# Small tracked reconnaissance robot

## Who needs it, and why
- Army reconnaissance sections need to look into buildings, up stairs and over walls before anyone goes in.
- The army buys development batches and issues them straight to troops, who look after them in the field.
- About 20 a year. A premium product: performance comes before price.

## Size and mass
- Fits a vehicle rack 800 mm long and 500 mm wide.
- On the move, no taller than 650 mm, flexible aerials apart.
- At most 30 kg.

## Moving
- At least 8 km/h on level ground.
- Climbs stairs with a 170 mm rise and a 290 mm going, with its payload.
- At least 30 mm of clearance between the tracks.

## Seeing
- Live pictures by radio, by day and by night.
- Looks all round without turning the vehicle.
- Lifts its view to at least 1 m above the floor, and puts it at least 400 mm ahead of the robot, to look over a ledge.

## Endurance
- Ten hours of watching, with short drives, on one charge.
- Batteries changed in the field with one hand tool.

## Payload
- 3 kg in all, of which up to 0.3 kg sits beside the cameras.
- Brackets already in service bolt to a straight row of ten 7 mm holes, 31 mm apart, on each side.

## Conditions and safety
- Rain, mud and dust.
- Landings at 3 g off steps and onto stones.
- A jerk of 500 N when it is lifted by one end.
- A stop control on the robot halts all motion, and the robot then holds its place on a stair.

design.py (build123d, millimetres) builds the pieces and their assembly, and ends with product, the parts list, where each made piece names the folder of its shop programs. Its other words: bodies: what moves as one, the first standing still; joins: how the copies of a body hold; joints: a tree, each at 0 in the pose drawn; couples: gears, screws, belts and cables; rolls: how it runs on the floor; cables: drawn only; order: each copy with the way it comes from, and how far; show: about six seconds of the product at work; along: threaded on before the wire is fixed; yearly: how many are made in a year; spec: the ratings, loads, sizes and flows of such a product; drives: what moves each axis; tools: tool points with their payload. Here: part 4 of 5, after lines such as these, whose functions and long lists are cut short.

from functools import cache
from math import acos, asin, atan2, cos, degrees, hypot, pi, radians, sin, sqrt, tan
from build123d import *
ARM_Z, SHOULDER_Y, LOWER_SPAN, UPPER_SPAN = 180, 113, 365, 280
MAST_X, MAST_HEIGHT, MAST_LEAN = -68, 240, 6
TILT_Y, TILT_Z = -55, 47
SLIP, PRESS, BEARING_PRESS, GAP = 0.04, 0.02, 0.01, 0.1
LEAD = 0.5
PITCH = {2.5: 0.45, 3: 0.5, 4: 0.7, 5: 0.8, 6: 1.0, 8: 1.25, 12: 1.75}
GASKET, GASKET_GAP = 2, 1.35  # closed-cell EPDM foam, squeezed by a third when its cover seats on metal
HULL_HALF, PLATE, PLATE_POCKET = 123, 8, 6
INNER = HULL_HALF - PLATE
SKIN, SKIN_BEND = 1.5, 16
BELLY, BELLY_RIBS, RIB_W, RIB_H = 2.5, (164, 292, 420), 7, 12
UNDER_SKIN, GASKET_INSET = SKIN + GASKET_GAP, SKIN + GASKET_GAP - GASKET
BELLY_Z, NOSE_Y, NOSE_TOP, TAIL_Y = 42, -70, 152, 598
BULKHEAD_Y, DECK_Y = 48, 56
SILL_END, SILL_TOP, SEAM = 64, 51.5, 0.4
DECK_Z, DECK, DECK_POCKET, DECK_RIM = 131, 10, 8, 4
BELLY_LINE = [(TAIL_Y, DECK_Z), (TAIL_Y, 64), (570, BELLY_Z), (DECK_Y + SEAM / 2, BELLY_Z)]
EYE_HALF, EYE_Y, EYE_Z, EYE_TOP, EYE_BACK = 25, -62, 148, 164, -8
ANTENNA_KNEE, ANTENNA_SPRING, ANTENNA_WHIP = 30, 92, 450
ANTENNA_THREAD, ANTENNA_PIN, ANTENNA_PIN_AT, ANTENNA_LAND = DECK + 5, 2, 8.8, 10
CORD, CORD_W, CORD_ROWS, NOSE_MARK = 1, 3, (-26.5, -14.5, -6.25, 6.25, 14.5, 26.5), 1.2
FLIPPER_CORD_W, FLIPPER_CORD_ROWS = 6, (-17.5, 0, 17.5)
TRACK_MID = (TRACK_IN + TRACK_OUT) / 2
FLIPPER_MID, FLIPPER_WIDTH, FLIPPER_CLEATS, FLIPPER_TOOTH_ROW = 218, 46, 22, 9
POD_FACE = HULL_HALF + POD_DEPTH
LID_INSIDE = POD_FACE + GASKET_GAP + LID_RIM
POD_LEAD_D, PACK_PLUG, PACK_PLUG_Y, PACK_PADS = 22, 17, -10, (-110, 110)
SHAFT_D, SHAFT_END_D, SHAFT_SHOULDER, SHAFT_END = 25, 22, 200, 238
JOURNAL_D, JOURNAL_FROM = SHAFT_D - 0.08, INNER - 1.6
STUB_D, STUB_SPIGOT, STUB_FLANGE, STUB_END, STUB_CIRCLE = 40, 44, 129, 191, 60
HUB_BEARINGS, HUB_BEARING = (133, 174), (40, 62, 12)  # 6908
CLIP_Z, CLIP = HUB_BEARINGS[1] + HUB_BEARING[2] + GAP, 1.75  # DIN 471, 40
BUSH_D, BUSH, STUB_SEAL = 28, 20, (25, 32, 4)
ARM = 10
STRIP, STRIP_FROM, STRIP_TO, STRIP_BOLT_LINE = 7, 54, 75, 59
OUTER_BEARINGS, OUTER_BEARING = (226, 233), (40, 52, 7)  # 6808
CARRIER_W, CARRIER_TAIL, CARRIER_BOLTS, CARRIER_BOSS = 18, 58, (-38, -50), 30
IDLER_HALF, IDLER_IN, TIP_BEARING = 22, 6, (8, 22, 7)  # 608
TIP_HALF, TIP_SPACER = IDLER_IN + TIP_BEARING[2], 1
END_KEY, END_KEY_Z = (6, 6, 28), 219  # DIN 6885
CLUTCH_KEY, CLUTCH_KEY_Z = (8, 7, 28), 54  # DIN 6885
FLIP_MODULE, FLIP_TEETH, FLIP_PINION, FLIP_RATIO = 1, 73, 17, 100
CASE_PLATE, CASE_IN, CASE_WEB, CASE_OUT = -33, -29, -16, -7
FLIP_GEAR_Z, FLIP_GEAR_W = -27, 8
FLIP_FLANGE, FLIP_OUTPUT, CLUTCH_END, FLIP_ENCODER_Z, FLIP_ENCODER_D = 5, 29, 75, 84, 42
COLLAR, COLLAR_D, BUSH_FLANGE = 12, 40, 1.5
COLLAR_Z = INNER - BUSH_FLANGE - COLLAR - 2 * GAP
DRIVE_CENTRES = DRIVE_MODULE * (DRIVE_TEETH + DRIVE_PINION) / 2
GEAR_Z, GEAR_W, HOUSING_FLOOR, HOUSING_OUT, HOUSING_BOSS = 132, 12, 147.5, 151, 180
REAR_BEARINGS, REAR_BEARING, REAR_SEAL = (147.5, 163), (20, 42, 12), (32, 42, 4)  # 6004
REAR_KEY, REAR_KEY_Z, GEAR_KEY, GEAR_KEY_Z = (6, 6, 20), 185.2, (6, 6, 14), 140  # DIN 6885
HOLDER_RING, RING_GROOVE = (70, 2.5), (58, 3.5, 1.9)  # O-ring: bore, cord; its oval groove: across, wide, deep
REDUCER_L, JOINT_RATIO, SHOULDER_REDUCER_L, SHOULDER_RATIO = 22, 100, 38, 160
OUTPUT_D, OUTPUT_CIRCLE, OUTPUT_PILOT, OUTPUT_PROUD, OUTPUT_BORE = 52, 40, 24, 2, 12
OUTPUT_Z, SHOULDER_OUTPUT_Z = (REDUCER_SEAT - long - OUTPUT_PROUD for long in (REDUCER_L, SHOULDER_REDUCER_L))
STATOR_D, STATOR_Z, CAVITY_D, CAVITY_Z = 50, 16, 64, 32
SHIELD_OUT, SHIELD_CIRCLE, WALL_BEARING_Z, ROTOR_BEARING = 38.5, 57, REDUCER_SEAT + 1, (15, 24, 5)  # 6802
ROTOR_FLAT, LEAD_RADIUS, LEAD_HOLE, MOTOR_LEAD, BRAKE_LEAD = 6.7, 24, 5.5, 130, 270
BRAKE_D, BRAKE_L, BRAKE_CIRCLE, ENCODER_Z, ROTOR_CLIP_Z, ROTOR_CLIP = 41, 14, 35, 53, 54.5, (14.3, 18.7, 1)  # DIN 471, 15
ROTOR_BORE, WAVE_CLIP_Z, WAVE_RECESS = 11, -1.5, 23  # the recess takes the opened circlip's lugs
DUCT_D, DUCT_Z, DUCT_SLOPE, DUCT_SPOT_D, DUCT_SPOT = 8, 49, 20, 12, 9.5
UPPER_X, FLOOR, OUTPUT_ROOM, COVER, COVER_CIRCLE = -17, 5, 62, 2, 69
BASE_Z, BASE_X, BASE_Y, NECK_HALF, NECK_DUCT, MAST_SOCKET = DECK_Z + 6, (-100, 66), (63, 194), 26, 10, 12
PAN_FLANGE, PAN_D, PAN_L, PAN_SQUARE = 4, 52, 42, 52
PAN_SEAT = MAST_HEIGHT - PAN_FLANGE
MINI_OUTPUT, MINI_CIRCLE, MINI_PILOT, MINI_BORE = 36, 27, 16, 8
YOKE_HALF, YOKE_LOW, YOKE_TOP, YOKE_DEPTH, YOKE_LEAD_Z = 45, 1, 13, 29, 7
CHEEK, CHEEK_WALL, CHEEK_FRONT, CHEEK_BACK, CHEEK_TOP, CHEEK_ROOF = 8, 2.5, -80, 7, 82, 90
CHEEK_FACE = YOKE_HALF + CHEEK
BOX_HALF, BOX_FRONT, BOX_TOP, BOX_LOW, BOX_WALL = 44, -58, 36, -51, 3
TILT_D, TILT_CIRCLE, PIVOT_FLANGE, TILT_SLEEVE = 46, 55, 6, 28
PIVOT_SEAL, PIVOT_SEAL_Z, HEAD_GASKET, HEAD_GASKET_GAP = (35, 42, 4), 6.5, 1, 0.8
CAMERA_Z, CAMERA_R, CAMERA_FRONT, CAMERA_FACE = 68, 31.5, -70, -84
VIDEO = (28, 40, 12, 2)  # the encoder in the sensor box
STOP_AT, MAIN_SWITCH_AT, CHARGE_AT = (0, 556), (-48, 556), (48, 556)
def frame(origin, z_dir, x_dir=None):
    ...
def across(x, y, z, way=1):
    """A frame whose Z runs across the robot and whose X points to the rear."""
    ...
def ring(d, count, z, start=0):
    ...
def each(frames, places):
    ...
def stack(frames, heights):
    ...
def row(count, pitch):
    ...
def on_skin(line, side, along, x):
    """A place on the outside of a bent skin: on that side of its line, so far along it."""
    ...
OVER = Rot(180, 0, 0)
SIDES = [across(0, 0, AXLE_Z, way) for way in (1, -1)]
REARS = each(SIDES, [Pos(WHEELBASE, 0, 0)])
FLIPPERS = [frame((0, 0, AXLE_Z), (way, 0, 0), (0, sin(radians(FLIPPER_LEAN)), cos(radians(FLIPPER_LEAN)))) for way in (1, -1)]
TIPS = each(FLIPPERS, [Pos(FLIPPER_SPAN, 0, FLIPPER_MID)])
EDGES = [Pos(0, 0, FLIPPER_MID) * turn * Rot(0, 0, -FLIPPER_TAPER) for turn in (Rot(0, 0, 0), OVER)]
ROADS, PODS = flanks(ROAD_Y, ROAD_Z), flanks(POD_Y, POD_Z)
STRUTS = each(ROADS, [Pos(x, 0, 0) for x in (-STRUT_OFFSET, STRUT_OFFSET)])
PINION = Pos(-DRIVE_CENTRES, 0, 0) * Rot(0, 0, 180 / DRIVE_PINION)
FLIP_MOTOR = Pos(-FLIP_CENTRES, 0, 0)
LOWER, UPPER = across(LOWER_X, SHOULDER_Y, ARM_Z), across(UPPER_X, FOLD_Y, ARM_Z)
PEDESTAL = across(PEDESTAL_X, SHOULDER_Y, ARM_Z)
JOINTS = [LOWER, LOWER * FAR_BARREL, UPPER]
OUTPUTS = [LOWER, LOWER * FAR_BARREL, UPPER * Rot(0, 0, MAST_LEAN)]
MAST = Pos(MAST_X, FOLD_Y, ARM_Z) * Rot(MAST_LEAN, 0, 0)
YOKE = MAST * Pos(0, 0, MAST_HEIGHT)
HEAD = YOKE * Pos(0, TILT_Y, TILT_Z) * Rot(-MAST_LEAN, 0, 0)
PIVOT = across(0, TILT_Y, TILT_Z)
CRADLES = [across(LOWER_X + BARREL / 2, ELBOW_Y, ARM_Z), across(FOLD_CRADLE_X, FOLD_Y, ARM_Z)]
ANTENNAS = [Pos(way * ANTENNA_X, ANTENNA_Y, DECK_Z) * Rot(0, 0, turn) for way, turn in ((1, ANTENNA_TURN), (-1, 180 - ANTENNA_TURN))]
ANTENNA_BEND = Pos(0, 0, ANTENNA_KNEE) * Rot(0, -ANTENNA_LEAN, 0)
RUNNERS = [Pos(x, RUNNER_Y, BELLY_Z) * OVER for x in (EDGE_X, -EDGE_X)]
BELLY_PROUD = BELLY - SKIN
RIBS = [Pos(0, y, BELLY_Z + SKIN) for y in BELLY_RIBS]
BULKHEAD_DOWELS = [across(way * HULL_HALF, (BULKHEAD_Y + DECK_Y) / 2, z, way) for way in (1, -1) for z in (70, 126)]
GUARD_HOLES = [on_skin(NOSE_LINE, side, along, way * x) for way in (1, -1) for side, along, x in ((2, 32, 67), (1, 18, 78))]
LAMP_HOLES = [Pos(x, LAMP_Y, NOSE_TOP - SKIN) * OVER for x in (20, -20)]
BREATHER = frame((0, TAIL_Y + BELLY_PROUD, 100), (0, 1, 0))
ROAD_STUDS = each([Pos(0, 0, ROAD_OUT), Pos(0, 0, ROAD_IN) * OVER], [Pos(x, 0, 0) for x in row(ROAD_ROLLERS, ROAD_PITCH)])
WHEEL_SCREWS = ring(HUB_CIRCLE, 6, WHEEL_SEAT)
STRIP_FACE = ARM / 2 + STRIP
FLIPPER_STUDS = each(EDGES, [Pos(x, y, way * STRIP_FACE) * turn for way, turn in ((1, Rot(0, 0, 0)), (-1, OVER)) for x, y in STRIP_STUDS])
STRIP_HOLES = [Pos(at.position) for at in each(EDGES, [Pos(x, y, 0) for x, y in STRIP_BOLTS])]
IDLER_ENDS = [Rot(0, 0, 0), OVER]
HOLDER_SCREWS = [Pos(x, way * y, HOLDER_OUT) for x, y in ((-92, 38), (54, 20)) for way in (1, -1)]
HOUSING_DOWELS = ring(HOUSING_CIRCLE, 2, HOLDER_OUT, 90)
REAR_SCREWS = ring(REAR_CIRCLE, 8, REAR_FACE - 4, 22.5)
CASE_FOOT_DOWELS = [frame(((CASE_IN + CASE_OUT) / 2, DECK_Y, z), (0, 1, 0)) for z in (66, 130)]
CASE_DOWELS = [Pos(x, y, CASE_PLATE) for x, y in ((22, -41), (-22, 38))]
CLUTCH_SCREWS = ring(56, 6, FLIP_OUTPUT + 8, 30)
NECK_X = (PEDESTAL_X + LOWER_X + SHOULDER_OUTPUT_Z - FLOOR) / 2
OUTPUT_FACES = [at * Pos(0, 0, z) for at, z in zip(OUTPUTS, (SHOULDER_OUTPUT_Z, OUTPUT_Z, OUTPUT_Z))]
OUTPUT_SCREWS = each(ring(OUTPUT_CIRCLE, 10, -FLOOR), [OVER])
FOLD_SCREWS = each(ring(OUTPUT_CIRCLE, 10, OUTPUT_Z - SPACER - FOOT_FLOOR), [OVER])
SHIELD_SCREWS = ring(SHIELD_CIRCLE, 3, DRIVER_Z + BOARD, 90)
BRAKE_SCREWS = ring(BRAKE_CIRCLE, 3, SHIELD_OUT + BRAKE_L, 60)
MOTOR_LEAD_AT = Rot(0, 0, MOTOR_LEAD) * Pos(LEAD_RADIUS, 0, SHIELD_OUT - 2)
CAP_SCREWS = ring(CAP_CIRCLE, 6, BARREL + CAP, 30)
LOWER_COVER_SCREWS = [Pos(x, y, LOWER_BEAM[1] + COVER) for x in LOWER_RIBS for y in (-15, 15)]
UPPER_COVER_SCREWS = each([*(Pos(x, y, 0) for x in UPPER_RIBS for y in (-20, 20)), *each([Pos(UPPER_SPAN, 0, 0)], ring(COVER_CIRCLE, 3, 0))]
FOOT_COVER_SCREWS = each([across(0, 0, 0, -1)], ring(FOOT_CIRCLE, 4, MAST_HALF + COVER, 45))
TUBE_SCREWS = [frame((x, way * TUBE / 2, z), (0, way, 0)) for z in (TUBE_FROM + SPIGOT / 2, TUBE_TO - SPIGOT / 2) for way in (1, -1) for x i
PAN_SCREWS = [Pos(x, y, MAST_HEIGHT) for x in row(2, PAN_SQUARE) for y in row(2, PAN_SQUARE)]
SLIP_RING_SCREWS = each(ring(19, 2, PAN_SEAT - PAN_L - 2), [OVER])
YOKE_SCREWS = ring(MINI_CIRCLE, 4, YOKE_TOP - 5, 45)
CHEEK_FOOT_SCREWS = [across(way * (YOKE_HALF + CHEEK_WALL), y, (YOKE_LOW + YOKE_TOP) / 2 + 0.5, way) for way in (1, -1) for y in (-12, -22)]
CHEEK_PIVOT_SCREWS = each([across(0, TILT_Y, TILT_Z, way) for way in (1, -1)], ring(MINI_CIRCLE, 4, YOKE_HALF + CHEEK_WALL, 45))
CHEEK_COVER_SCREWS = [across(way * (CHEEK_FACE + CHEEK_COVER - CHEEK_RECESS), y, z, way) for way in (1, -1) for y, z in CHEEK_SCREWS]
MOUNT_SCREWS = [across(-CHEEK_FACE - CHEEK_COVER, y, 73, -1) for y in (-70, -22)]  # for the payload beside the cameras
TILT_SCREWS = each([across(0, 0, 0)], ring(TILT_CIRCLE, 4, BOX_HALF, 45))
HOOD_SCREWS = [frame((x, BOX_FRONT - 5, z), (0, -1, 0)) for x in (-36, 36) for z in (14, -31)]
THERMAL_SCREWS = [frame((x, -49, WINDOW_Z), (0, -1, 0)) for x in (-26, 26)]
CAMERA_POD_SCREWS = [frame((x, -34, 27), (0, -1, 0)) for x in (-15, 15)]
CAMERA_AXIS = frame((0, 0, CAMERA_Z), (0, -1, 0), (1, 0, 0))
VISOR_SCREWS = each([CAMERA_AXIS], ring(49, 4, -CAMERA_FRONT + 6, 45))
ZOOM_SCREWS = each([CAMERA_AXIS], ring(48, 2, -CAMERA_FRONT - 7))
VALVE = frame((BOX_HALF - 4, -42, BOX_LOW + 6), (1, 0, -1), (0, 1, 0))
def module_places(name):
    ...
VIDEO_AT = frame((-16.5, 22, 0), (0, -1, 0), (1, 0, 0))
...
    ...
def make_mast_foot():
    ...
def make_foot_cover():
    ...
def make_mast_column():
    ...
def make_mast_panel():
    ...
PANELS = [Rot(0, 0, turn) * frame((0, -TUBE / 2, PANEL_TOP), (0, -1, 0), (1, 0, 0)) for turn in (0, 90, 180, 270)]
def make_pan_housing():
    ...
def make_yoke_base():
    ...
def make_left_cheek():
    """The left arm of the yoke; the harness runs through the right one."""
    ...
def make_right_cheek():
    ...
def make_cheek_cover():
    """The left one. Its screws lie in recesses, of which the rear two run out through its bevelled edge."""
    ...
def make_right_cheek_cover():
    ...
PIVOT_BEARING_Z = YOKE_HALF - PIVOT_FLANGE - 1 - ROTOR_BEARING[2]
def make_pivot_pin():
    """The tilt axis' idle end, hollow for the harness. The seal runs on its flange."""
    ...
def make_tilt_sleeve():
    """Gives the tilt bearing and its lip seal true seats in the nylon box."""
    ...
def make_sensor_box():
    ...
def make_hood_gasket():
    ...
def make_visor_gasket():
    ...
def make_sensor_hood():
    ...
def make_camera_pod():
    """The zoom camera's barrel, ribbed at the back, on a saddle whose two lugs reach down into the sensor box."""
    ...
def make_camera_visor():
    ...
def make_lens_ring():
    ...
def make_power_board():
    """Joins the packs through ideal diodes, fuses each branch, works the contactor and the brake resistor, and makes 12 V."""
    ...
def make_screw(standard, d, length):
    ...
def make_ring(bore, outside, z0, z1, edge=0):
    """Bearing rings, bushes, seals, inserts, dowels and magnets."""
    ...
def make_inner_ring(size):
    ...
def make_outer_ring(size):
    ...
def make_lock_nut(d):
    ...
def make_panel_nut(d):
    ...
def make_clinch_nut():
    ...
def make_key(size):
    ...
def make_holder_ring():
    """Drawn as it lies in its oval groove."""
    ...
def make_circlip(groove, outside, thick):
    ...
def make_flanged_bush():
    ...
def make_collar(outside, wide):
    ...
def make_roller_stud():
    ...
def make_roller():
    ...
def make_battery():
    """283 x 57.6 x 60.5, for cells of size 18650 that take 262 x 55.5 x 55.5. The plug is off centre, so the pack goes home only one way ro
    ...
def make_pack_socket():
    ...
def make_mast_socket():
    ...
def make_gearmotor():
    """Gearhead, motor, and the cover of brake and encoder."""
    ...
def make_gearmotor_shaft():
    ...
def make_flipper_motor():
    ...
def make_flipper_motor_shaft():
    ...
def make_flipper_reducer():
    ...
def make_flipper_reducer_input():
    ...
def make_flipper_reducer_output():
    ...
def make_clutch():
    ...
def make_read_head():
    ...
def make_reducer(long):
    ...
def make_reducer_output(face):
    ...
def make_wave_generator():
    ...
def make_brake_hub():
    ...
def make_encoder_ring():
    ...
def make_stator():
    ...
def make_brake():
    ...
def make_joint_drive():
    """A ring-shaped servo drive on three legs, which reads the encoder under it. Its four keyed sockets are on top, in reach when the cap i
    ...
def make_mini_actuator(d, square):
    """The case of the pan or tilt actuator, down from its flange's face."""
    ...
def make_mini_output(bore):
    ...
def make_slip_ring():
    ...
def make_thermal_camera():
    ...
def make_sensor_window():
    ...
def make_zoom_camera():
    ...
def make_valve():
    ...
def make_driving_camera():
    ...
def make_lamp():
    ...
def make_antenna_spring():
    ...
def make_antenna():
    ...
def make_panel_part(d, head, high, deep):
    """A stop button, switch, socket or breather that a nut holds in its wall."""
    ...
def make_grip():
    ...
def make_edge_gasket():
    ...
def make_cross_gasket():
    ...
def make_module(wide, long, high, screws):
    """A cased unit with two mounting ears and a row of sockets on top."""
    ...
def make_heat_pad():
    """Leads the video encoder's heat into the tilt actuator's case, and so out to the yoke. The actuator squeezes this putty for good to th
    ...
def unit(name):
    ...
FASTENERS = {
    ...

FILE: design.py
    "Output screw": ("ISO4762", 4, 12, each(OUTPUT_FACES[:2], OUTPUT_SCREWS)),
    "Fold screw": ("ISO4762", 4, 16, each(OUTPUTS[2:], FOLD_SCREWS)),
    "Shield screw": ("ISO4762", 3, 30, each(JOINTS, SHIELD_SCREWS)),
    "Brake screw": ("ISO4762", 3, 20, each(JOINTS, BRAKE_SCREWS)),
    "Cap screw": ("ISO10642", 3, 10, each(JOINTS, CAP_SCREWS)),
    "Lower cover screw": ("ISO7380", 3, 8, each([LOWER], LOWER_COVER_SCREWS)),
    "Upper cover screw": ("ISO7380", 3, 8, each([UPPER], UPPER_COVER_SCREWS)),
    "Foot cover screw": ("ISO7380", 3, 8, each([MAST], FOOT_COVER_SCREWS)),
    "Column screw": ("ISO10642", 3, 8, each([MAST], TUBE_SCREWS)),
    "Pan screw": ("ISO10642", 3, 12, each([MAST], PAN_SCREWS)),
    "Slip ring screw": ("ISO7380", 3, 6, each([MAST], SLIP_RING_SCREWS)),
    "Yoke screw": ("ISO4762", 4, 14, each([YOKE], YOKE_SCREWS)),
    "Cheek foot screw": ("ISO4762", 4, 12, each([YOKE], CHEEK_FOOT_SCREWS)),
    "Cheek pivot screw": ("ISO4762", 4, 8, each([YOKE], CHEEK_PIVOT_SCREWS)),
    "Cheek cover screw": ("ISO7380", 3, 8, each([YOKE], CHEEK_COVER_SCREWS)),
    "Mount screw": ("ISO7380", 3, 8, each([YOKE], MOUNT_SCREWS)),
    "Tilt screw": ("ISO10642", 3, 8, each([HEAD], TILT_SCREWS)),
    "Hood screw": ("TAPPING", 2.9, 13, each([HEAD], HOOD_SCREWS + VISOR_SCREWS + CAMERA_POD_SCREWS)),
    "Camera screw": ("TAPPING", 2.9, 9.5, each([HEAD], THERMAL_SCREWS + ZOOM_SCREWS + VIDEO_SCREWS)),
}


def screw(name):
    return make_screw(*FASTENERS[name][:3])


def spots(name):
    return FASTENERS[name][3]


ROLLERS = each(ROADS, ROAD_STUDS) + each(FLIPPERS, FLIPPER_STUDS)
LOCK_NUTS = each(each(FLIPPERS, STRIP_HOLES), [Pos(0, 0, -STRIP_FACE) * OVER])
CARRIER_NUTS = each(TIPS, [Pos(x, 0, -ARM / 2) * OVER for x in CARRIER_BOLTS])
DOWELS = stack(each(REARS, HOUSING_DOWELS), [-8]) + each(SIDES[:1], CASE_DOWELS) + each(CASE_FOOT_DOWELS + BULKHEAD_DOWELS, [OVER])
TILT_DRIVE = HEAD * across(BOX_HALF, 0, 0)
TILT_BEARING = HEAD * across(-PIVOT_BEARING_Z, 0, 0, -1)
SMALL_BEARINGS = [*stack(JOINTS, [CAVITY_Z]), TILT_BEARING, *stack(JOINTS, [WALL_BEARING_Z])]
PANEL_PARTS = [Pos(*at, DECK_Z) for at in (STOP_AT, MAIN_SWITCH_AT, CHARGE_AT)]
UNDER_DECK = Pos(0, 0, DECK_POCKET - DECK) * OVER
LEAD_SLEEVES = [*each(JOINTS, [MOTOR_LEAD_AT]), YOKE * across(-YOKE_HALF - CHEEK_WALL, 0, YOKE_LEAD_Z, -1)]
CROSS_GASKETS = [Pos(0, BULKHEAD_Y + GASKET / 2, NOSE_TOP), *(Pos(0, y, BELLY_Z) * OVER for y in (BULKHEAD_Y + GASKET / 2, SILL_END - GASKET / 2)), on_skin(BELLY_LINE, 0, DECK - GASKET / 2, 0)]
WHIPS = each(ANTENNAS, [ANTENNA_BEND * Pos(0, 0, ANTENNA_SPRING)])

if __name__ == "__main__":
    assembly = Compound(children=[
        make_deck(),  # Deck-1
        make_left_side_plate(),  # Left side plate-1
        make_right_side_plate(),  # Right side plate-1
        make_bulkhead(),  # Bulkhead-1
        make_nose_cover(),  # Nose cover-1
        make_belly(),  # Belly-1
        *[at * make_belly_rib() for at in RIBS],  # Belly rib
        *[at * make_runner() for at in stack(RUNNERS, [BELLY_PROUD])],  # Runner
        *[Pos(x, 0, 0) * make_edge_gasket() for x in (INNER, -INNER - GASKET)],  # Edge gasket
        *[at * make_cross_gasket() for at in stack(CROSS_GASKETS, [-GASKET_INSET])],  # Cross gasket
        BREATHER * make_panel_part(12, 16, 10, 10),  # Breather-1
        make_nose_guard(),  # Nose guard-1
        *[at * Pos(0, 0, -SKIN) * OVER * make_clinch_nut() for at in GUARD_HOLES],  # Clinch nut
        make_camera_block(),  # Camera block-1
        frame((0, EYE_Y, EYE_Z), (0, -1, 0)) * make_driving_camera(),  # Driving camera-1
        make_lamp(),  # Marker lamp-1
        make_handle(),  # Handle-1
        make_grip(),  # Grip-1
        *[at * make_antenna_spring() for at in ANTENNAS],  # Antenna spring
        WHIPS[0] * make_antenna(),  # Data antenna-1
        WHIPS[1] * make_antenna(),  # Video antenna-1
        PANEL_PARTS[0] * make_panel_part(16, 29, 20, 26),  # Stop button-1
        PANEL_PARTS[1] * make_panel_part(12, 13, 12, 22),  # Main switch-1
        PANEL_PARTS[2] * make_panel_part(12, 16, 12, 18),  # Charge socket-1
        PANEL_PARTS[0] * UNDER_DECK * make_panel_nut(16),  # Stop button nut-1
        *[at * make_panel_nut(12) for at in [*each(PANEL_PARTS[1:], [UNDER_DECK]), *each(ANTENNAS, [Pos(0, 0, -DECK) * OVER]), BREATHER * Pos(0, 0, -BELLY) * OVER]],  # Panel nut
        BOARD_AT * make_power_board(),  # Power board-1
        *[at * unit("Track drive") for at in module_places("Track drive")],  # Track drive
        module_places("Flipper drive")[0] * unit("Flipper drive"),  # Flipper drive-1
        module_places("Network switch")[0] * unit("Network switch"),  # Network switch-1
        module_places("Computer")[0] * unit("Computer"),  # Computer-1
        module_places("Radio")[0] * unit("Radio"),  # Radio-1
        module_places("Contactor")[0] * unit("Contactor"),  # Contactor-1
        module_places("Brake resistor")[0] * unit("Brake resistor"),  # Brake resistor-1
        *[at * make_battery_case() for at in PODS],  # Battery case
        *[at * make_battery() for at in PODS],  # Battery
        *[at * make_battery_gasket() for at in stack(PODS, [POD_FACE])],  # Battery gasket
        *[at * make_battery_pad() for at in each(PODS, [Pos(x, 0, LID_INSIDE) for x in PACK_PADS])],  # Battery pad
        *[at * Pos(0, PACK_PLUG_Y, 0) * make_pack_socket() for at in PODS],  # Pack socket
        *[at * make_battery_lid() for at in PODS],  # Battery lid
        *[at * make_strut() for at in STRUTS],  # Strut
        *[at * make_roller_rail() for at in ROADS],  # Roller rail
        *[at * make_roller_stud() for at in ROLLERS],  # Roller stud
        *[at * make_roller() for at in ROLLERS],  # Roller
        *[at * make_track() for at in stack(SIDES, [TRACK_MID])],  # Track
        *[at * make_cord(TRACK_PATH, CORD_W) for at in stack(stack(SIDES, [TRACK_MID]), CORD_ROWS)],  # Track cord
        *[at * make_stub_axle() for at in SIDES],  # Stub axle
        *[at * make_flanged_bush() for at in SIDES],  # Inner bush
        *[at * make_ring(SHAFT_D, BUSH_D, -BUSH, 0, 0.3) for at in stack(SIDES, [STUB_END - STUB_SEAL[2]])],  # Outer bush
        *[at * make_ring(JOURNAL_D, STUB_SEAL[1], -STUB_SEAL[2], 0, 0.3) for at in stack(SIDES, [STUB_END])],  # Shaft seal
        *[at * make_inner_ring(HUB_BEARING) for at in stack(SIDES, HUB_BEARINGS)],  # Hub bearing inner
        *[at * make_outer_ring(HUB_BEARING) for at in stack(SIDES, HUB_BEARINGS)],  # Hub bearing outer
        *[at * make_circlip(37.5, 46.3, CLIP) for at in stack(SIDES, [CLIP_Z])],  # Circlip
        *[at * make_front_hub() for at in SIDES],  # Front hub
        *[at * make_front_wheel() for at in SIDES],  # Front wheel
        *[at * Rot(0, 0, turn) * make_flipper_sprocket() for at, turn in zip(SIDES, (0, 120))],  # Flipper sprocket
        *[at * make_ring(5.3, 10, 0, 1) for at in each(SIDES, WHEEL_SCREWS)],  # Wheel washer
        FLIPPERS[0] * make_flipper_shaft(),  # Flipper shaft-1
        *[at * make_collar(COLLAR_D, COLLAR) for at in stack(FLIPPERS, [COLLAR_Z])],  # Shaft collar
        *[FLIPPERS[0] * at * make_key(END_KEY) for at in END_KEYS],  # Flipper key
        FLIPPERS[0] * CLUTCH_KEY_AT * make_key(CLUTCH_KEY),  # Clutch key-1
        *[at * make_flipper_hub() for at in FLIPPERS],  # Flipper hub
        *[at * make_flipper_arm() for at in FLIPPERS],  # Flipper arm
        *[at * make_roller_strip() for at in stack(each(FLIPPERS, EDGES), row(2, ARM + STRIP))],  # Roller strip
        *[at * make_lock_nut(4) for at in LOCK_NUTS],  # Lock nut
        *[at * make_lock_nut(5) for at in CARRIER_NUTS],  # Carrier nut
        *[at * make_tip_carrier() for at in TIPS],  # Tip carrier
        *[at * make_inner_ring(TIP_BEARING) for at in stack(each(TIPS, IDLER_ENDS), [IDLER_IN])],  # Tip bearing inner
        *[at * make_outer_ring(TIP_BEARING) for at in stack(each(TIPS, IDLER_ENDS), [IDLER_IN])],  # Tip bearing outer
        *[at * make_ring(TIP_BEARING[0] + GAP, 12, 0, TIP_SPACER) for at in stack(each(TIPS, IDLER_ENDS), [TIP_HALF])],  # Tip spacer
        *[at * make_tip_axle() for at in TIPS],  # Tip axle
        *[at * make_tip_idler() for at in each(TIPS, IDLER_ENDS)],  # Tip idler
        *[at * make_idler_cap() for at in each(TIPS, IDLER_ENDS)],  # Idler cap
        *[at * make_inner_ring(OUTER_BEARING) for at in stack(FLIPPERS, OUTER_BEARINGS)],  # Wheel bearing inner
        *[at * make_outer_ring(OUTER_BEARING) for at in stack(FLIPPERS, OUTER_BEARINGS)],  # Wheel bearing outer
        *[at * make_bearing_sleeve() for at in FLIPPERS],  # Bearing sleeve
        *[at * make_flipper_wheel() for at in FLIPPERS],  # Flipper wheel
        *[at * make_hub_cap() for at in FLIPPERS],  # Hub cap
        *[at * make_axle_washer() for at in stack(FLIPPERS, [CAP_SEAT]) + stack(REARS, [REAR_SEAT])],  # Axle washer
        *[at * make_flipper_track() for at in stack(FLIPPERS, [FLIPPER_MID])],  # Flipper track
        *[at * make_cord(FLIPPER_PATH, FLIPPER_CORD_W) for at in stack(stack(FLIPPERS, [FLIPPER_MID]), FLIPPER_CORD_ROWS)],  # Flipper track cord
        SIDES[0] * make_gear_case(),  # Gear case-1
        SIDES[0] * make_motor_plate(),  # Motor plate-1
        SIDES[0] * FLIP_MOTOR * make_flipper_motor(),  # Flipper motor-1
        SIDES[0] * FLIP_MOTOR * make_flipper_motor_shaft(),  # Flipper motor shaft-1
        SIDES[0] * FLIP_MOTOR * Pos(0, 0, FLIP_GEAR_Z - 0.5) * make_flipper_pinion(),  # Flipper pinion-1
        SIDES[0] * Pos(0, 0, FLIP_GEAR_Z) * make_flipper_gear(),  # Flipper gear-1
        SIDES[0] * make_flipper_reducer(),  # Flipper reducer-1
        SIDES[0] * make_flipper_reducer_input(),  # Flipper reducer input-1
        FLIPPERS[0] * make_flipper_reducer_output(),  # Flipper reducer output-1
        FLIPPERS[0] * make_clutch(),  # Slip clutch-1
        FLIPPERS[0] * Pos(0, 0, FLIP_ENCODER_Z) * make_collar(FLIP_ENCODER_D, 8),  # Flipper encoder ring-1
        make_read_head(),  # Flipper read head-1
        *[at * make_holder_ring() for at in stack(REARS, [HULL_HALF - RING_GROOVE[2] + HOLDER_RING[1] / 2])],  # Holder ring
        *[at * make_axle_holder() for at in REARS],  # Axle holder
        *[at * make_tension_block() for at in REARS],  # Tension block
        *[at * Pos(-DRIVE_CENTRES, 0, 0) * make_gearmotor() for at in REARS],  # Gearmotor
        *[at * PINION * make_gearmotor_shaft() for at in REARS],  # Gearmotor shaft
        *[at * PINION * make_drive_pinion() for at in stack(REARS, [GEAR_Z - 0.5])],  # Drive pinion
        *[at * make_drive_gear() for at in stack(REARS, [GEAR_Z])],  # Drive gear
        *[at * make_gear_housing() for at in REARS],  # Gear housing
        *[at * make_ring(0, 4, 0, 16, 0.4) for at in DOWELS],  # Dowel
        *[at * make_inner_ring(REAR_BEARING) for at in stack(REARS, REAR_BEARINGS)],  # Rear bearing inner
        *[at * make_outer_ring(REAR_BEARING) for at in stack(REARS, REAR_BEARINGS)],  # Rear bearing outer
        *[at * make_ring(*REAR_SEAL[:2], -REAR_SEAL[2], 0, 0.3) for at in stack(REARS, [HOUSING_BOSS])],  # Hub seal
        *[at * make_rear_axle() for at in REARS],  # Rear axle
        *[at * make_bearing_spacer() for at in REARS],  # Bearing spacer
        *[at * GEAR_KEY_AT * make_key(GEAR_KEY) for at in REARS],  # Gear key
        *[at * REAR_KEY_AT * make_key(REAR_KEY) for at in REARS],  # Rear key
        *[at * make_rear_hub() for at in REARS],  # Rear hub
        *[at * make_rear_wheel() for at in REARS],  # Rear wheel
        *[at * make_ring(4, 5, -6, 0) for at in stack(each(REARS, REAR_SCREWS), [-6])],  # Wheel insert
        make_base_plate(),  # Base plate-1
        *[at * make_cradle() for at in CRADLES],  # Cradle
        PEDESTAL * make_pedestal(),  # Pedestal-1
        PEDESTAL * make_pedestal_cover(),  # Pedestal cover-1
        PEDESTAL * make_pedestal_band(),  # Pedestal band-1
        LOWER * make_lower_link(),  # Lower link-1
        LOWER * make_lower_cover(),  # Lower cover-1
        UPPER * make_upper_link(),  # Upper link-1
        UPPER * make_upper_cover(),  # Upper cover-1
        UPPER * make_upper_band(),  # Upper band-1
        JOINTS[0] * make_reducer(SHOULDER_REDUCER_L),  # Shoulder reducer-1
        OUTPUTS[0] * make_reducer_output(SHOULDER_OUTPUT_Z),  # Shoulder reducer output-1
        JOINTS[0] * make_wave_generator(),  # Shoulder wave generator-1
        *[at * make_reducer(REDUCER_L) for at in JOINTS[1:]],  # Reducer
        *[at * make_reducer_output(OUTPUT_Z) for at in OUTPUTS[1:]],  # Reducer output
        *[at * make_wave_generator() for at in JOINTS[1:]],  # Wave generator
        *[at * make_stator() for at in JOINTS],  # Stator
        *[at * make_ring(17, 29.4, STATOR_Z + 1, CAVITY_Z - 3) for at in JOINTS],  # Rotor
        *[at * make_rotor_shaft() for at in JOINTS],  # Rotor shaft
        *[at * make_cable_tube() for at in OUTPUTS],  # Cable tube
        *[at * make_inner_ring(ROTOR_BEARING) for at in SMALL_BEARINGS],  # Small bearing inner
        *[at * make_outer_ring(ROTOR_BEARING) for at in SMALL_BEARINGS],  # Small bearing outer
        *[at * make_end_shield() for at in JOINTS],  # End shield
        *[at * make_ring(3.5, LEAD_HOLE - GAP, -4.5, 0) for at in LEAD_SLEEVES],  # Lead sleeve
        *[at * DUCT * make_ring(6, DUCT_D - GAP, -20, -5) for at in JOINTS],  # Duct sleeve
        Pos(NECK_X, SHOULDER_Y, DECK_Z) * make_mast_socket(),  # Mast socket-1
        Pos(NECK_X, SHOULDER_Y, BASE_Z) * make_ring(7, NECK_DUCT - GAP, 0, 16, LEAD),  # Neck sleeve-1
        *[at * make_brake() for at in JOINTS],  # Brake
        *[at * make_brake_hub() for at in JOINTS],  # Brake hub
        *[at * make_encoder_ring() for at in JOINTS],  # Encoder ring
        *[at * make_circlip(*ROTOR_CLIP) for at in stack(JOINTS, [ROTOR_CLIP_Z, WAVE_CLIP_Z])],  # Rotor circlip
        *[at * make_joint_drive() for at in JOINTS],  # Joint drive
        *[at * make_joint_cap() for at in JOINTS],  # Joint cap
        OUTPUTS[2] * make_fold_spacer(),  # Fold spacer-1
        OUTPUTS[2] * Pos(0, 0, OUTPUT_Z - 2.2) * make_ring(8, OUTPUT_BORE - GAP, -8, 0, LEAD),  # Fold sleeve-1
        MAST * make_mast_foot(),  # Mast foot-1
        MAST * make_foot_cover(),  # Foot cover-1
        MAST * make_mast_column(),  # Mast column-1
        *[MAST * at * make_mast_panel() for at in PANELS],  # Mast panel
        MAST * make_pan_housing(),  # Pan housing-1
        YOKE * make_mini_actuator(PAN_D, True),  # Pan actuator-1
        YOKE * make_mini_output(MINI_BORE),  # Pan output-1
        MAST * make_slip_ring(),  # Slip ring-1
        MAST * make_ring(0, MINI_BORE - SLIP, PAN_SEAT - PAN_L - 10 + GAP, PAN_SEAT - PAN_L + 8),  # Slip ring rotor-1
        YOKE * make_yoke_base(),  # Yoke base-1
        YOKE * make_left_cheek(),  # Left cheek-1
        YOKE * make_right_cheek(),  # Right cheek-1
        YOKE * Pos(CHEEK_FACE, 0, 0) * make_cheek_cover(),  # Cheek cover-1
        YOKE * Pos(-CHEEK_FACE, 0, 0) * make_right_cheek_cover(),  # Right cheek cover-1
        YOKE * across(0, TILT_Y, TILT_Z, -1) * make_pivot_pin(),  # Pivot pin-1
        YOKE * across(0, TILT_Y, TILT_Z, -1) * make_ring(7, 10 - GAP, PIVOT_BEARING_Z - 2, YOKE_HALF + 2, LEAD),  # Pivot sleeve-1
        TILT_BEARING * make_tilt_sleeve(),  # Tilt sleeve-1
        TILT_BEARING * Pos(0, 0, PIVOT_SEAL_Z) * make_ring(*PIVOT_SEAL[:2], 0, PIVOT_SEAL[2], 0.3),  # Pivot seal-1
        TILT_DRIVE * make_mini_actuator(TILT_D, False),  # Tilt actuator-1
        YOKE * PIVOT * Pos(0, 0, BOX_HALF) * make_mini_output(0),  # Tilt output-1
        *[at * make_ring(3, 4, -4, 0) for at in stack(each([HEAD], TILT_SCREWS), [-PAN_FLANGE])],  # Tilt insert
        HEAD * make_sensor_box(),  # Sensor box-1
        HEAD * make_sensor_hood(),  # Sensor hood-1
        HEAD * frame((0, BOX_FRONT + HEAD_GASKET, 0), (0, -1, 0), (1, 0, 0)) * make_hood_gasket(),  # Hood gasket-1
        HEAD * VIDEO_AT * make_module(*VIDEO),  # Video encoder-1
        HEAD * HEAT_PAD_AT * make_heat_pad(),  # Heat pad-1
        HEAD * make_sensor_window(),  # Sensor window-1
        HEAD * make_thermal_camera(),  # Thermal camera-1
        HEAD * VALVE * make_ring(5, 6, -6, 0),  # Valve insert-1
        HEAD * VALVE * make_valve(),  # Purge valve-1
        HEAD * make_camera_pod(),  # Camera pod-1
        HEAD * make_camera_visor(),  # Camera visor-1
        HEAD * CAMERA_AXIS * make_visor_gasket(),  # Visor gasket-1
        HEAD * make_zoom_camera(),  # Zoom camera-1
        HEAD * CAMERA_AXIS * make_lens_ring(),  # Lens ring-1

        HEAD * CAMERA_AXIS * make_ring(0, 27, -CAMERA_FACE - 9, -CAMERA_FACE - 7),  # Lens window-1
        *[at * screw("Nose screw") for at in spots("Nose screw")],  # Nose screw
        *[at * screw("Belly screw") for at in spots("Belly screw")],  # Belly screw
        *[at * screw("Runner screw") for at in spots("Runner screw")],  # Runner screw
        *[at * screw("Rib screw") for at in spots("Rib screw")],  # Rib screw
        *[at * screw("Frame screw") for at in spots("Frame screw")],  # Frame screw
        *[at * screw("Bulkhead screw") for at in spots("Bulkhead screw")],  # Bulkhead screw
        *[at * screw("Guard screw") for at in spots("Guard screw")],  # Guard screw
        *[at * screw("Nose fitting screw") for at in spots("Nose fitting screw")],  # Nose fitting screw
        *[at * screw("Handle screw") for at in spots("Handle screw")],  # Handle screw
        *[at * screw("Pod screw") for at in spots("Pod screw")],  # Pod screw
        *[at * screw("Lid screw") for at in spots("Lid screw")],  # Lid screw
        *[at * screw("Strut screw") for at in spots("Strut screw")],  # Strut screw
        *[at * screw("Rail screw") for at in spots("Rail screw")],  # Rail screw
        *[at * screw("Stub screw") for at in spots("Stub screw")],  # Stub screw
        *[at * screw("Wheel screw") for at in spots("Wheel screw")],  # Wheel screw
        *[at * screw("Flipper arm screw") for at in spots("Flipper arm screw")],  # Flipper arm screw
        *[at * screw("Strip screw") for at in spots("Strip screw")],  # Strip screw
        *[at * screw("Carrier screw") for at in spots("Carrier screw")],  # Carrier screw
        *[at * screw("Tip tension screw") for at in spots("Tip tension screw")],  # Tip tension screw
        *[at * screw("Idler screw") for at in spots("Idler screw")],  # Idler screw
        *[at * screw("Flipper end screw") for at in spots("Flipper end screw")],  # Flipper end screw
        *[at * screw("Rear end screw") for at in spots("Rear end screw")],  # Rear end screw
        *[at * make_ring(5.3, 10, 0, 1) for at in each(REARS, HOLDER_SCREWS)],  # Holder washer
        *[at * screw("Holder screw") for at in spots("Holder screw")],  # Holder screw
        *[at * screw("Gearmotor screw") for at in spots("Gearmotor screw")],  # Gearmotor screw
        *[at * screw("Housing screw") for at in spots("Housing screw")],  # Housing screw
        *[at * screw("Block screw") for at in spots("Block screw")],  # Block screw
        *[at * screw("Tension screw") for at in spots("Tension screw")],  # Tension screw
        *[at * screw("Rear wheel screw") for at in spots("Rear wheel screw")],  # Rear wheel screw
        *[at * screw("Gear case screw") for at in spots("Gear case screw")],  # Gear case screw
        *[at * screw("Motor plate screw") for at in spots("Motor plate screw")],  # Motor plate screw
        *[at * screw("Flipper motor screw") for at in spots("Flipper motor screw")],  # Flipper motor screw
        *[at * screw("Flipper reducer screw") for at in spots("Flipper reducer screw")],  # Flipper reducer screw
        *[at * screw("Clutch screw") for at in spots("Clutch screw")],  # Clutch screw
        *[at * screw("Read head screw") for at in spots("Read head screw")],  # Read head screw
        *[at * screw("Module screw") for at in spots("Module screw")],  # Module screw
        *[at * screw("Board screw") for at in spots("Board screw")],  # Board screw
        *[at * screw("Base screw") for at in spots("Base screw")],  # Base screw
        *[at * screw("Pedestal screw") for at in spots("Pedestal screw")],  # Pedestal screw
        *[at * screw("Pedestal cover screw") for at in spots("Pedestal cover screw")],  # Pedestal cover screw
        *[at * screw("Shoulder reducer screw") for at in spots("Shoulder reducer screw")],  # Shoulder reducer screw
        *[at * screw("Reducer screw") for at in spots("Reducer screw")],  # Reducer screw
        *[at * screw("Output screw") for at in spots("Output screw")],  # Output screw
        *[at * screw("Fold screw") for at in spots("Fold screw")],  # Fold screw
        *[at * screw("Shield screw") for at in spots("Shield screw")],  # Shield screw
        *[at * screw("Brake screw") for at in spots("Brake screw")],  # Brake screw
        *[at * screw("Cap screw") for at in spots("Cap screw")],  # Cap screw
        *[at * screw("Lower cover screw") for at in spots("Lower cover screw")],  # Lower cover screw
        *[at * screw("Upper cover screw") for at in spots("Upper cover screw")],  # Upper cover screw
        *[at * screw("Foot cover screw") for at in spots("Foot cover screw")],  # Foot cover screw
        *[at * screw("Column screw") for at in spots("Column screw")],  # Column screw
        *[at * screw("Pan screw") for at in spots("Pan screw")],  # Pan screw
        *[at * screw("Slip ring screw") for at in spots("Slip ring screw")],  # Slip ring screw
        *[at * screw("Yoke screw") for at in spots("Yoke screw")],  # Yoke screw
        *[at * screw("Cheek foot screw") for at in spots("Cheek foot screw")],  # Cheek foot screw
        *[at * screw("Cheek pivot screw") for at in spots("Cheek pivot screw")],  # Cheek pivot screw
        *[at * screw("Cheek cover screw") for at in spots("Cheek cover screw")],  # Cheek cover screw
        *[at * screw("Mount screw") for at in spots("Mount screw")],  # Mount screw
        *[at * screw("Tilt screw") for at in spots("Tilt screw")],  # Tilt screw
        *[at * screw("Hood screw") for at in spots("Hood screw")],  # Hood screw
        *[at * screw("Camera screw") for at in spots("Camera screw")],  # Camera screw
    ])

# ---------------------------------------------------------------- product

SAND = "#a39c82 paint"
BRONZE, UMBER, BLACK = "#9c8c55 anodised aluminium", "#5f5740 anodised aluminium", "#262425 anodised aluminium"
NYLON, RUBBER, STEEL = "#232224 plastic", "#2b2a29 rubber", "stainless steel"
AL, HARD_AL, SHEET_AL = "aluminium 6061-T6", "aluminium 7075-T6", "aluminium 5052-H32"
GEAR_STEEL, STAINLESS = "case-hardening steel 16MnCr5", "stainless steel 303"

MADE = {
    (AL, SAND): ["Deck", "Left side plate", "Right side plate", "Bulkhead", "Camera block"],
    (SHEET_AL, SAND): ["Nose cover"],
    (HARD_AL, SAND): ["Belly"],
    (AL, UMBER): ["Strut", "Battery case", "Battery lid", "Idler cap"],
    (HARD_AL, UMBER): ["Flipper arm", "Rear hub", "Roller rail"],
    (AL, BRONZE): ["Front hub", "Hub cap", "Gear case", "Motor plate", "Axle holder", "Tension block", "Gear housing", "Base plate", "Pedestal", "Lower link",
                   "Upper link", "End shield", "Joint cap", "Fold spacer", "Mast foot", "Mast column", "Pan housing"],
    (SHEET_AL, BRONZE): ["Pedestal cover", "Lower cover", "Upper cover", "Foot cover"],
    (HARD_AL, BRONZE): ["Stub axle", "Flipper shaft", "Flipper hub", "Pivot pin", "Belly rib"],
    (HARD_AL, BLACK): ["Roller strip", "Tip carrier", "Handle"],
    (AL, BLACK): ["Yoke base", "Left cheek", "Right cheek", "Cheek cover", "Right cheek cover"],
    (AL, "aluminium"): ["Lens ring", "Bearing sleeve", "Cable tube", "Tilt sleeve"],
    (STAINLESS, STEEL): ["Tip axle", "Axle washer", "Rotor shaft", "Rear axle", "Bearing spacer"],
    (GEAR_STEEL, "blackened steel"): ["Flipper gear", "Flipper pinion", "Drive gear", "Drive pinion"],
    ("PA12", NYLON): ["Nose guard", "Front wheel", "Flipper sprocket", "Flipper wheel", "Rear wheel"],
    ("PA12", "#232224 paint"): ["Sensor box", "Sensor hood", "Camera pod", "Camera visor"],  # the paint seals their pores
    ("PA12", "#3a3534 plastic"): ["Pedestal band", "Upper band"],
    ("acetal (POM)", NYLON): ["Runner", "Tip idler"],
    ("rubber NR", RUBBER): ["Track", "Flipper track"],
    ("rubber EPDM", RUBBER): ["Mast panel", "Cradle", "Hood gasket", "Visor gasket"],
    ("foam", RUBBER): ["Battery gasket", "Battery pad"],  # closed-cell EPDM
    ("FR4", "green"): ["Power board"],
}


def thread(d, at, start, end, male=False, pitch=None):
    """A thread of a bought part, from start to end under a place."""
    return {"male": male, "d": d, "pitch": pitch or PITCH[d], "from": list((at * Pos(0, 0, -start)).position), "to": list((at * Pos(0, 0, -end)).position)}


def threads(d, places, start, end):
    return [thread(d, at, start, end) for at in places]


def bought(name, grams, finish=STEEL, material=None, **more):
    return {"bought": name, "grams": grams, "finish": finish, **({"material": material} if material else {}), **more}


HERE = Pos()
ROLLER = "stud track roller 22 x 10, M5, sealed ball bearing, polyurethane tyre"
GEARMOTOR = "flat brushless motor 66 x 48, 24 V 350 W, 0.56 N m at 6000 rpm, with 7:1 gearhead 52, spring-applied disc brake and encoder"
FLIPPER_MOTOR = "brushless motor 24 V 90 W 3200 rpm, with power-off brake and encoder"
FLIPPER_REDUCER = "strain wave reducer set size 25, hat type, 100:1, 90 x 36, bore 26, rated 87 N m, peak 204"
SHOULDER_REDUCER = "high-torque strain wave reducer size 20, 160:1, 70 x 38, rated 52 N m, peak 120, sealed, with cross-roller output"
JOINT_REDUCER = "flat strain wave reducer size 20, 100:1, 70 x 22, rated 28 N m, peak 57, sealed, with cross-roller output"
JOINT_MOTOR = "frameless brushless motor 50 x 14, 24 V 50 W, 0.5 N m"
JOINT_BRAKE = "spring-applied friction disc brake 41 x 14, 24 V 5 W, 0.4 N m, for emergency stops"
PAN_ACTUATOR = "hollow-shaft servo actuator 52, 24 V 15 W, strain wave 100:1, with CAN drive and absolute encoder"
TILT_ACTUATOR = "sealed servo actuator 46, 24 V 15 W, strain wave 100:1, with CAN drive, brake and absolute encoder"
SLIP_RING = "capsule slip ring 12.5, 12 ways of 2 A, Ethernet"
BOUGHT = {
    "Clinch nut": {"bought": "CLINCH M3"},
    "Lock nut": {"bought": "ISO10511 M4"},
    "Carrier nut": {"bought": "ISO7040 M5"},
    "Wheel washer": {"bought": "ISO7089 M5"},
    "Holder washer": {"bought": "ISO7089 M5"},
    "Holder ring": bought("O-ring NBR, bore 70, cord 2.5, laid in an oval groove", 1.4, RUBBER, "rubber NBR"),
    "Dowel": {"bought": "ISO2338 4x16"},
    "Wheel insert": {"bought": "INSERT M4x6"},
    "Tilt insert": {"bought": "INSERT M3x4"},
    "Valve insert": {"bought": "INSERT M5x6"},
    **{f"{name} bearing {part}": {"bought": f"BEARING {size}", "grams": grams} for name, size, rings in (("Tip", 608, (4, 8)), ("Rear", 6004, (24, 45)), ("Small", 6802, (3, 4))) for part, grams in zip(("inner", "outer"), rings)},
    "Hub bearing inner": bought("ball bearing 6908-2RS, 40 x 62 x 12", 40),
    "Hub bearing outer": bought("ball bearing 6908-2RS, 40 x 62 x 12", 70),
    "Wheel bearing inner": bought("ball bearing 6808-2RS, 40 x 52 x 7", 12),
    "Wheel bearing outer": bought("ball bearing 6808-2RS, 40 x 52 x 7", 20),
    "Circlip": bought("circlip DIN 471 40 x 1.75", 6, material="spring steel", flexible=True),
    "Rotor circlip": bought("circlip DIN 471 15 x 1", 0.7, material="spring steel", flexible=True),
    "Tip spacer": bought("spacer ring 8 x 12 x 1", 0.5),
    "Track cord": bought("endless aramid cord band 3 x 1, 1584 long, dipped for rubber", 6, "#c9a83a plastic"),
    "Flipper track cord": bought("endless aramid cord band 6 x 1, 870 long, dipped for rubber", 6, "#c9a83a plastic"),
    "Inner bush": bought("flanged polymer plain bush 25 x 28 x 21", 5, NYLON, "acetal (POM)"),
    "Outer bush": bought("polymer plain bush 25 x 28 x 20", 4, NYLON, "acetal (POM)"),
    "Shaft seal": bought("radial lip seal NBR 25 x 32 x 4", 2, RUBBER, "rubber NBR"),
    "Hub seal": bought("radial lip seal NBR 32 x 42 x 4", 4, RUBBER, "rubber NBR"),
    "Pivot seal": bought("radial lip seal NBR 35 x 42 x 4", 3, RUBBER, "rubber NBR"),
    "Shaft collar": bought("aluminium clamp collar 25 x 40 x 12, with its screw", 26, "aluminium"),
    "Flipper key": bought("parallel key DIN 6885 A 6 x 6 x 28", 8),
    "Clutch key": bought("parallel key DIN 6885 A 8 x 7 x 28", 12),
    "Gear key": bought("parallel key DIN 6885 A 6 x 6 x 14", 3.5),
    "Rear key": bought("parallel key DIN 6885 A 6 x 6 x 20", 5),
    "Roller stud": bought(ROLLER, 6, threads=[thread(5, HERE, 0, STRIP, True)]),
    "Roller": bought(ROLLER, 3, NYLON),
    "Battery": bought("lithium-ion battery pack 7S5P 25.2 V 17.5 Ah, with protection board, thermistor, plug and pull tab", 1850, "#27456b plastic"),
    "Pack socket": bought("sealed blind-mate power socket, 2 poles, 60 V 50 A", 12, NYLON),
    "Mast socket": bought("sealed keyed hybrid socket 12 mm, 2 poles of 8 A and 8 signal ways, with leads", 12, BLACK),
    "Gearmotor": bought(GEARMOTOR, 900, "blackened steel", threads=threads(4, ring(42, 4, HULL_HALF, 45), 0, 10)),
    "Gearmotor shaft": bought(GEARMOTOR, 50),
    "Flipper motor": bought(FLIPPER_MOTOR, 360, "blackened steel", threads=threads(3, ring(30, 3, CASE_PLATE, 60), 0, 8)),
    "Flipper motor shaft": bought(FLIPPER_MOTOR, 10),
    "Flipper reducer": bought(FLIPPER_REDUCER, 380),
    "Flipper reducer input": bought(FLIPPER_REDUCER, 130),
    "Flipper reducer output": bought(FLIPPER_REDUCER, 210, threads=threads(4, CLUTCH_SCREWS, 8, 18)),
    "Slip clutch": bought("multi-plate torque limiter, bore 25 with keyway, set to 100 N m; its plates float 0.3 in their cup", 380, "blackened steel"),
    "Flipper encoder ring": bought("magnet ring on a clamp collar 25 x 42, with its screw, for an absolute encoder", 25),
    "Flipper read head": bought("absolute magnetic encoder read head 5 V", 10, NYLON),
    "Shoulder reducer": bought(SHOULDER_REDUCER, 280),
    "Shoulder reducer output": bought(SHOULDER_REDUCER, 180, threads=threads(4, each([Pos(0, 0, SHOULDER_OUTPUT_Z)], OUTPUT_SCREWS), FLOOR, FLOOR + 9.5)),
    "Shoulder wave generator": bought(SHOULDER_REDUCER, 60),
    "Reducer": bought(JOINT_REDUCER, 220),
    "Reducer output": bought(JOINT_REDUCER, 130, threads=threads(4, each([Pos(0, 0, OUTPUT_Z)], OUTPUT_SCREWS), FLOOR, FLOOR + 9.5)),
    "Wave generator": bought(JOINT_REDUCER, 60),
    "Stator": bought(JOINT_MOTOR, 95, "copper"),
    "Rotor": bought(JOINT_MOTOR, 40),
    "Brake": bought(JOINT_BRAKE, 78, "blackened steel"),
    "Brake hub": bought(JOINT_BRAKE, 12),
    "Encoder ring": bought("magnet ring 15 x 28 for an absolute encoder", 4),
    "Joint drive": bought("ring-shaped CAN servo drive 18-60 V 10 A, with multi-turn absolute encoder, safe torque off, brake output and through ways", 25, "green plastic"),
    "Pan actuator": bought(PAN_ACTUATOR, 250, BRONZE, threads=threads(3, each([Pos(0, 0, -MAST_HEIGHT)], SLIP_RING_SCREWS), 2, 8)),
    "Pan output": bought(PAN_ACTUATOR, 50, threads=threads(4, ring(MINI_CIRCLE, 4, YOKE_LOW, 45), 0, 9)),
    "Tilt actuator": bought(TILT_ACTUATOR, 230, BLACK),
    "Tilt output": bought(TILT_ACTUATOR, 50, threads=threads(4, ring(MINI_CIRCLE, 4, YOKE_LOW, 45), 0, 9)),
    "Lead sleeve": bought("nylon cable sleeve 3.5 x 5.4 x 4.5", 0.1, NYLON, "PA6"),
    "Duct sleeve": bought("nylon cable sleeve 6 x 7.9 x 15", 0.4, NYLON, "PA6"),
    "Neck sleeve": bought("nylon cable sleeve 7 x 9.9 x 16", 0.7, NYLON, "PA6"),
    "Fold sleeve": bought("nylon cable sleeve 8 x 11.9 x 8", 0.6, NYLON, "PA6"),
    "Pivot sleeve": bought("nylon cable sleeve 7 x 9.9 x 16", 0.7, NYLON, "PA6"),
    "Slip ring": bought(SLIP_RING, 10, NYLON),
    "Slip ring rotor": bought(SLIP_RING, 3, NYLON),
    "Thermal camera": bought("thermal camera core 640 x 480 with 19 mm lens, 24 V 2 W", 90, BLACK),
    "Zoom camera": bought("colour zoom camera 10x, 24 V 3 W", 130, BLACK),
    "Driving camera": bought("wide-angle bullet camera 12 V 1 W", 8, "#57534a paint"),
    "Sensor window": bought("coated germanium window 62 x 64 x 2", 40, "#5d5844 paint", "glass"),
    "Lens window": bought("coated glass window 27 x 2", 3, "#101216 paint", "glass"),
    "Purge valve": bought("nitrogen purge valve M5", 5, threads=[thread(5, HERE, 0, 6, True)]),
    "Marker lamp": bought("amber LED marker lamp 12 V 1 W", 20, "#e08a2c plastic", threads=threads(3, LAMP_HOLES, SKIN, SKIN + 8)),
    "Edge gasket": bought("self-adhesive closed-cell EPDM foam cord 2 x 2, 950 long", 0.6, RUBBER, "foam"),
    "Cross gasket": bought("self-adhesive closed-cell EPDM foam cord 2 x 2, 230 long", 0.2, RUBBER, "foam"),
    "Grip": bought("self-adhesive foam grip tape", 12, RUBBER, "foam"),
    "Antenna spring": bought("gooseneck antenna base, 50 ohm, M12 x 1 bulkhead with locating pin", 72, "#5b4630 paint", threads=[thread(12, HERE, 0, ANTENNA_THREAD, True, 1), thread(8, ANTENNA_BEND * Pos(0, 0, ANTENNA_SPRING), 0, 12)]),
    "Data antenna": bought("whip antenna 50 ohm, 450 long", 70, BLACK, threads=[thread(8, HERE, 0, 10, True)]),
    "Video antenna": bought("whip antenna 50 ohm, 450 long", 70, "#8a8c80 paint", threads=[thread(8, HERE, 0, 10, True)]),
    "Stop button": bought("emergency stop button 16 mm, two break contacts, 30 V 3 A, IP67", 25, "#c0281e plastic", threads=[thread(16, HERE, 0, 9, True, 1)]),
    "Main switch": bought("latching push switch 12 mm, 36 V 5 A, IP67", 10, BLACK, threads=[thread(12, HERE, 0, 9, True, 1)]),
    "Charge socket": bought("capped charging socket 12 mm, 2 poles, 30 V 8 A, IP67", 12, BLACK, threads=[thread(12, HERE, 0, 9, True, 1)]),
    "Breather": bought("membrane pressure vent M12 x 1, IP67", 3, NYLON, threads=[thread(12, HERE, 0, 9, True, 1)]),
    "Stop button nut": bought("panel nut M16 x 1", 3, threads=[thread(16, HERE, -3, 0, False, 1)]),
    "Panel nut": bought("panel nut M12 x 1", 2, threads=[thread(12, HERE, -3, 0, False, 1)]),
    "Track drive": bought("brushless CAN servo drive 18-60 V 20 A, 40 A peak, with safe torque off and brake output", 90, BLACK),
    "Flipper drive": bought("brushless CAN servo drive 18-60 V 10 A, with safe torque off, brake output and second encoder input", 55, BLACK),
    "Contactor": bought("sealed DC contactor 48 V 100 A, coil 18-32 V, with mirror contact", 170, NYLON),
    "Brake resistor": bought("thick-film brake resistor 2.2 ohm 200 W", 35, NYLON),
    "Video encoder": bought("two-channel video encoder 24 V 3 W, single-pair Ethernet, with through ways", 18, BLACK),
    "Heat pad": bought("self-adhesive silicone thermal putty pad 20 x 6, 1 thick before it is squeezed", 0.3, "#8d939a rubber", "silicone"),
    "Network switch": bought("Ethernet switch with single-pair port and video encoder 12 V 3 W", 45, BLACK),
    "Computer": bought("embedded computer with real-time controller, CAN and inertial unit, 12 V 15 W", 210, "aluminium"),
    "Radio": bought("two-channel IP radio 12 V 12 W", 130, BLACK),
}


def some(name, count=1, batch=0):
    """The names of so many copies of a piece: the first lot of them, the second and so on."""
    return [f"{name}-{batch * count + k + 1}" for k in range(count)]


def lot(batch, counts):
    return [copy for name, count in counts.items() for copy in some(name, count, batch)]


def screws(name, batch=0, lots=1):
    return some(name, len(spots(name)) // lots, batch)


def way_of(at):
    return [round(v, 6) for v in Plane(at).z_dir]


def point(at):
    return [round(v, 3) for v in at.position]


SIDE_NAMES, JOINT_NAMES = ("left", "right"), ("shoulder", "elbow", "fold")
ROAD_COUNT, FLIPPER_COUNT = len(ROAD_STUDS), len(FLIPPER_STUDS)
LEFT, RIGHT, UP, DOWN, FRONT, BACK = [1, 0, 0], [-1, 0, 0], [0, 0, 1], [0, 0, -1], [0, -1, 0], [0, 1, 0]


def flipper_rollers(name, side):
    return [f"{name}-{2 * ROAD_COUNT + side * FLIPPER_COUNT + k + 1}" for k in range(FLIPPER_COUNT)]


def lock_nuts(side):
    return some("Lock nut", 4, side), some("Carrier nut", 2, side)


def reducer(k):
    """Case, output and wave generator of a joint's reducer."""
    return [f"{name}-{k}" if k else f"Shoulder {name.lower()}-1" for name in ("Reducer", "Reducer output", "Wave generator")]


def reducer_screws(k):
    return ("Reducer screw", k - 1, 2) if k else ("Shoulder reducer screw",)


def joint_case(k):
    return [reducer(k)[0], *screws(*reducer_screws(k)), f"Small bearing outer-{5 + k}",
            *lot(k, {"Stator": 1, "End shield": 1, "Lead sleeve": 1, "Duct sleeve": 1, "Small bearing outer": 1, "Brake": 1, "Brake screw": 3, "Joint drive": 1, "Shield screw": 3, "Joint cap": 1, "Cap screw": 6})]


def flipper_parts(s):
    return [*lot(s, {"Shaft collar": 1, "Flipper key": 1, "Flipper hub": 1, "Flipper arm": 1, "Flipper arm screw": 6, "Roller strip": 4, "Strip screw": 4, "Tip carrier": 1, "Carrier screw": 2, "Tip tension screw": 1,
                     "Tip bearing outer": 2, "Wheel bearing inner": 2, "Hub cap": 1, "Axle washer": 1, "Flipper end screw": 1, "Flipper track": 1, "Flipper track cord": len(FLIPPER_CORD_ROWS)}),
            *sum(lock_nuts(s), []), *flipper_rollers("Roller stud", s)]


BODIES = {
    "hull": ["Deck-1"],
    "flippers": ["Flipper shaft-1", "Clutch key-1", "Slip clutch-1", *screws("Clutch screw"), "Flipper reducer output-1", "Flipper encoder ring-1", *flipper_parts(0), *flipper_parts(1)],
    "flipper input": ["Flipper reducer input-1", "Flipper gear-1"],
    "flipper motor": ["Flipper motor shaft-1", "Flipper pinion-1"],
    "lower link": ["Lower link-1", "Lower cover-1", *screws("Lower cover screw"), *joint_case(0), *joint_case(1)],
    "upper link": ["Upper link-1", "Upper cover-1", "Upper band-1", *screws("Upper cover screw"), reducer(1)[1], "Cable tube-2", *screws("Output screw", 1, 2), *joint_case(2)],
    "mast": ["Mast foot-1", reducer(2)[1], "Cable tube-3", "Fold spacer-1", "Fold sleeve-1", "Foot cover-1", "Mast column-1", *some("Mast panel", 4), "Pan housing-1", "Pan actuator-1", "Slip ring-1",
             *(copy for name in ("Fold", "Foot cover", "Column", "Pan", "Slip ring") for copy in screws(f"{name} screw"))],
    "yoke": ["Yoke base-1", "Pan output-1", "Slip ring rotor-1", "Left cheek-1", "Right cheek-1", "Cheek cover-1", "Right cheek cover-1", "Pivot pin-1", "Pivot sleeve-1", "Small bearing inner-4", "Tilt output-1", "Lead sleeve-4",
             *(copy for name in ("Yoke", "Cheek foot", "Cheek pivot", "Cheek cover", "Mount") for copy in screws(f"{name} screw"))],
    "head": ["Sensor box-1", "Tilt actuator-1", *some("Tilt insert", 4), "Tilt sleeve-1", "Small bearing outer-4", "Sensor hood-1", "Sensor window-1", "Thermal camera-1", "Valve insert-1", "Purge valve-1", "Camera pod-1",
             "Pivot seal-1", "Hood gasket-1", "Visor gasket-1", "Video encoder-1", "Heat pad-1", "Camera visor-1", "Zoom camera-1", "Lens ring-1", "Lens window-1", *(copy for name in ("Tilt", "Hood", "Camera") for copy in screws(f"{name} screw"))],
}


def hinge(name, on, at, moves=None, axis=None, **more):
    return {"name": name, "type": "hinge", "on": on, "moves": moves or name, "at": point(at), "axis": axis or LEFT, **more}


def joined(how, ones, others):
    return [[one, others[k * len(others) // len(ones)], how] for k, one in enumerate(ones)]


HINGES = [
    hinge("flippers", "hull", SIDES[0]),
    hinge("flipper input", "hull", SIDES[0] * Pos(0, 0, FLIP_GEAR_Z)),
    hinge("flipper motor", "hull", SIDES[0] * FLIP_MOTOR * Pos(0, 0, FLIP_GEAR_Z)),
    # The controller keeps the links clear of hull and whips: past 115 degrees the shoulder needs the elbow opened.
    # For transport the whips are unscrewed, the head looks down and the mast folds flat.
    hinge("shoulder", "hull", JOINTS[0], "lower link", range=[0, 170]),
    hinge("elbow", "lower link", JOINTS[1], "upper link", RIGHT, range=[0, 270], after={"shoulder": 105, "fold": -45}),
    hinge("fold", "upper link", JOINTS[2], "mast", range=[-90 - MAST_LEAN, 150], after={"shoulder": 90, "elbow": 170}),
    hinge("pan", "mast", YOKE, "yoke", way_of(YOKE)),
    hinge("tilt", "yoke", HEAD, "head", RIGHT, range=[-45 - MAST_LEAN, 90 - MAST_LEAN]),
]
COUPLES = [
    {"follows": "flipper input", "drive": "flippers", "ratio": -FLIP_RATIO, "between": ["Flipper reducer input-1", "Flipper reducer output-1"], "unit": True},
    {"follows": "flipper motor", "drive": "flipper input", "ratio": -FLIP_TEETH / FLIP_PINION, "between": ["Flipper pinion-1", "Flipper gear-1"]},
]
DRIVES = [
    # 0.27 N m x 429 x 0.7; the clutch slips at the peak.
    {"joint": "flippers", "by": ["Flipper motor-1", "Flipper motor shaft-1"], "rated": 80, "peak": 100, "speed": 45, "brake": True},
    {"joint": "pan", "by": ["Pan actuator-1", "Pan output-1"], "rated": 4, "peak": 9, "speed": 60},
    {"joint": "tilt", "by": ["Tilt actuator-1", "Tilt output-1"], "rated": 4, "peak": 9, "speed": 60, "brake": True},
]
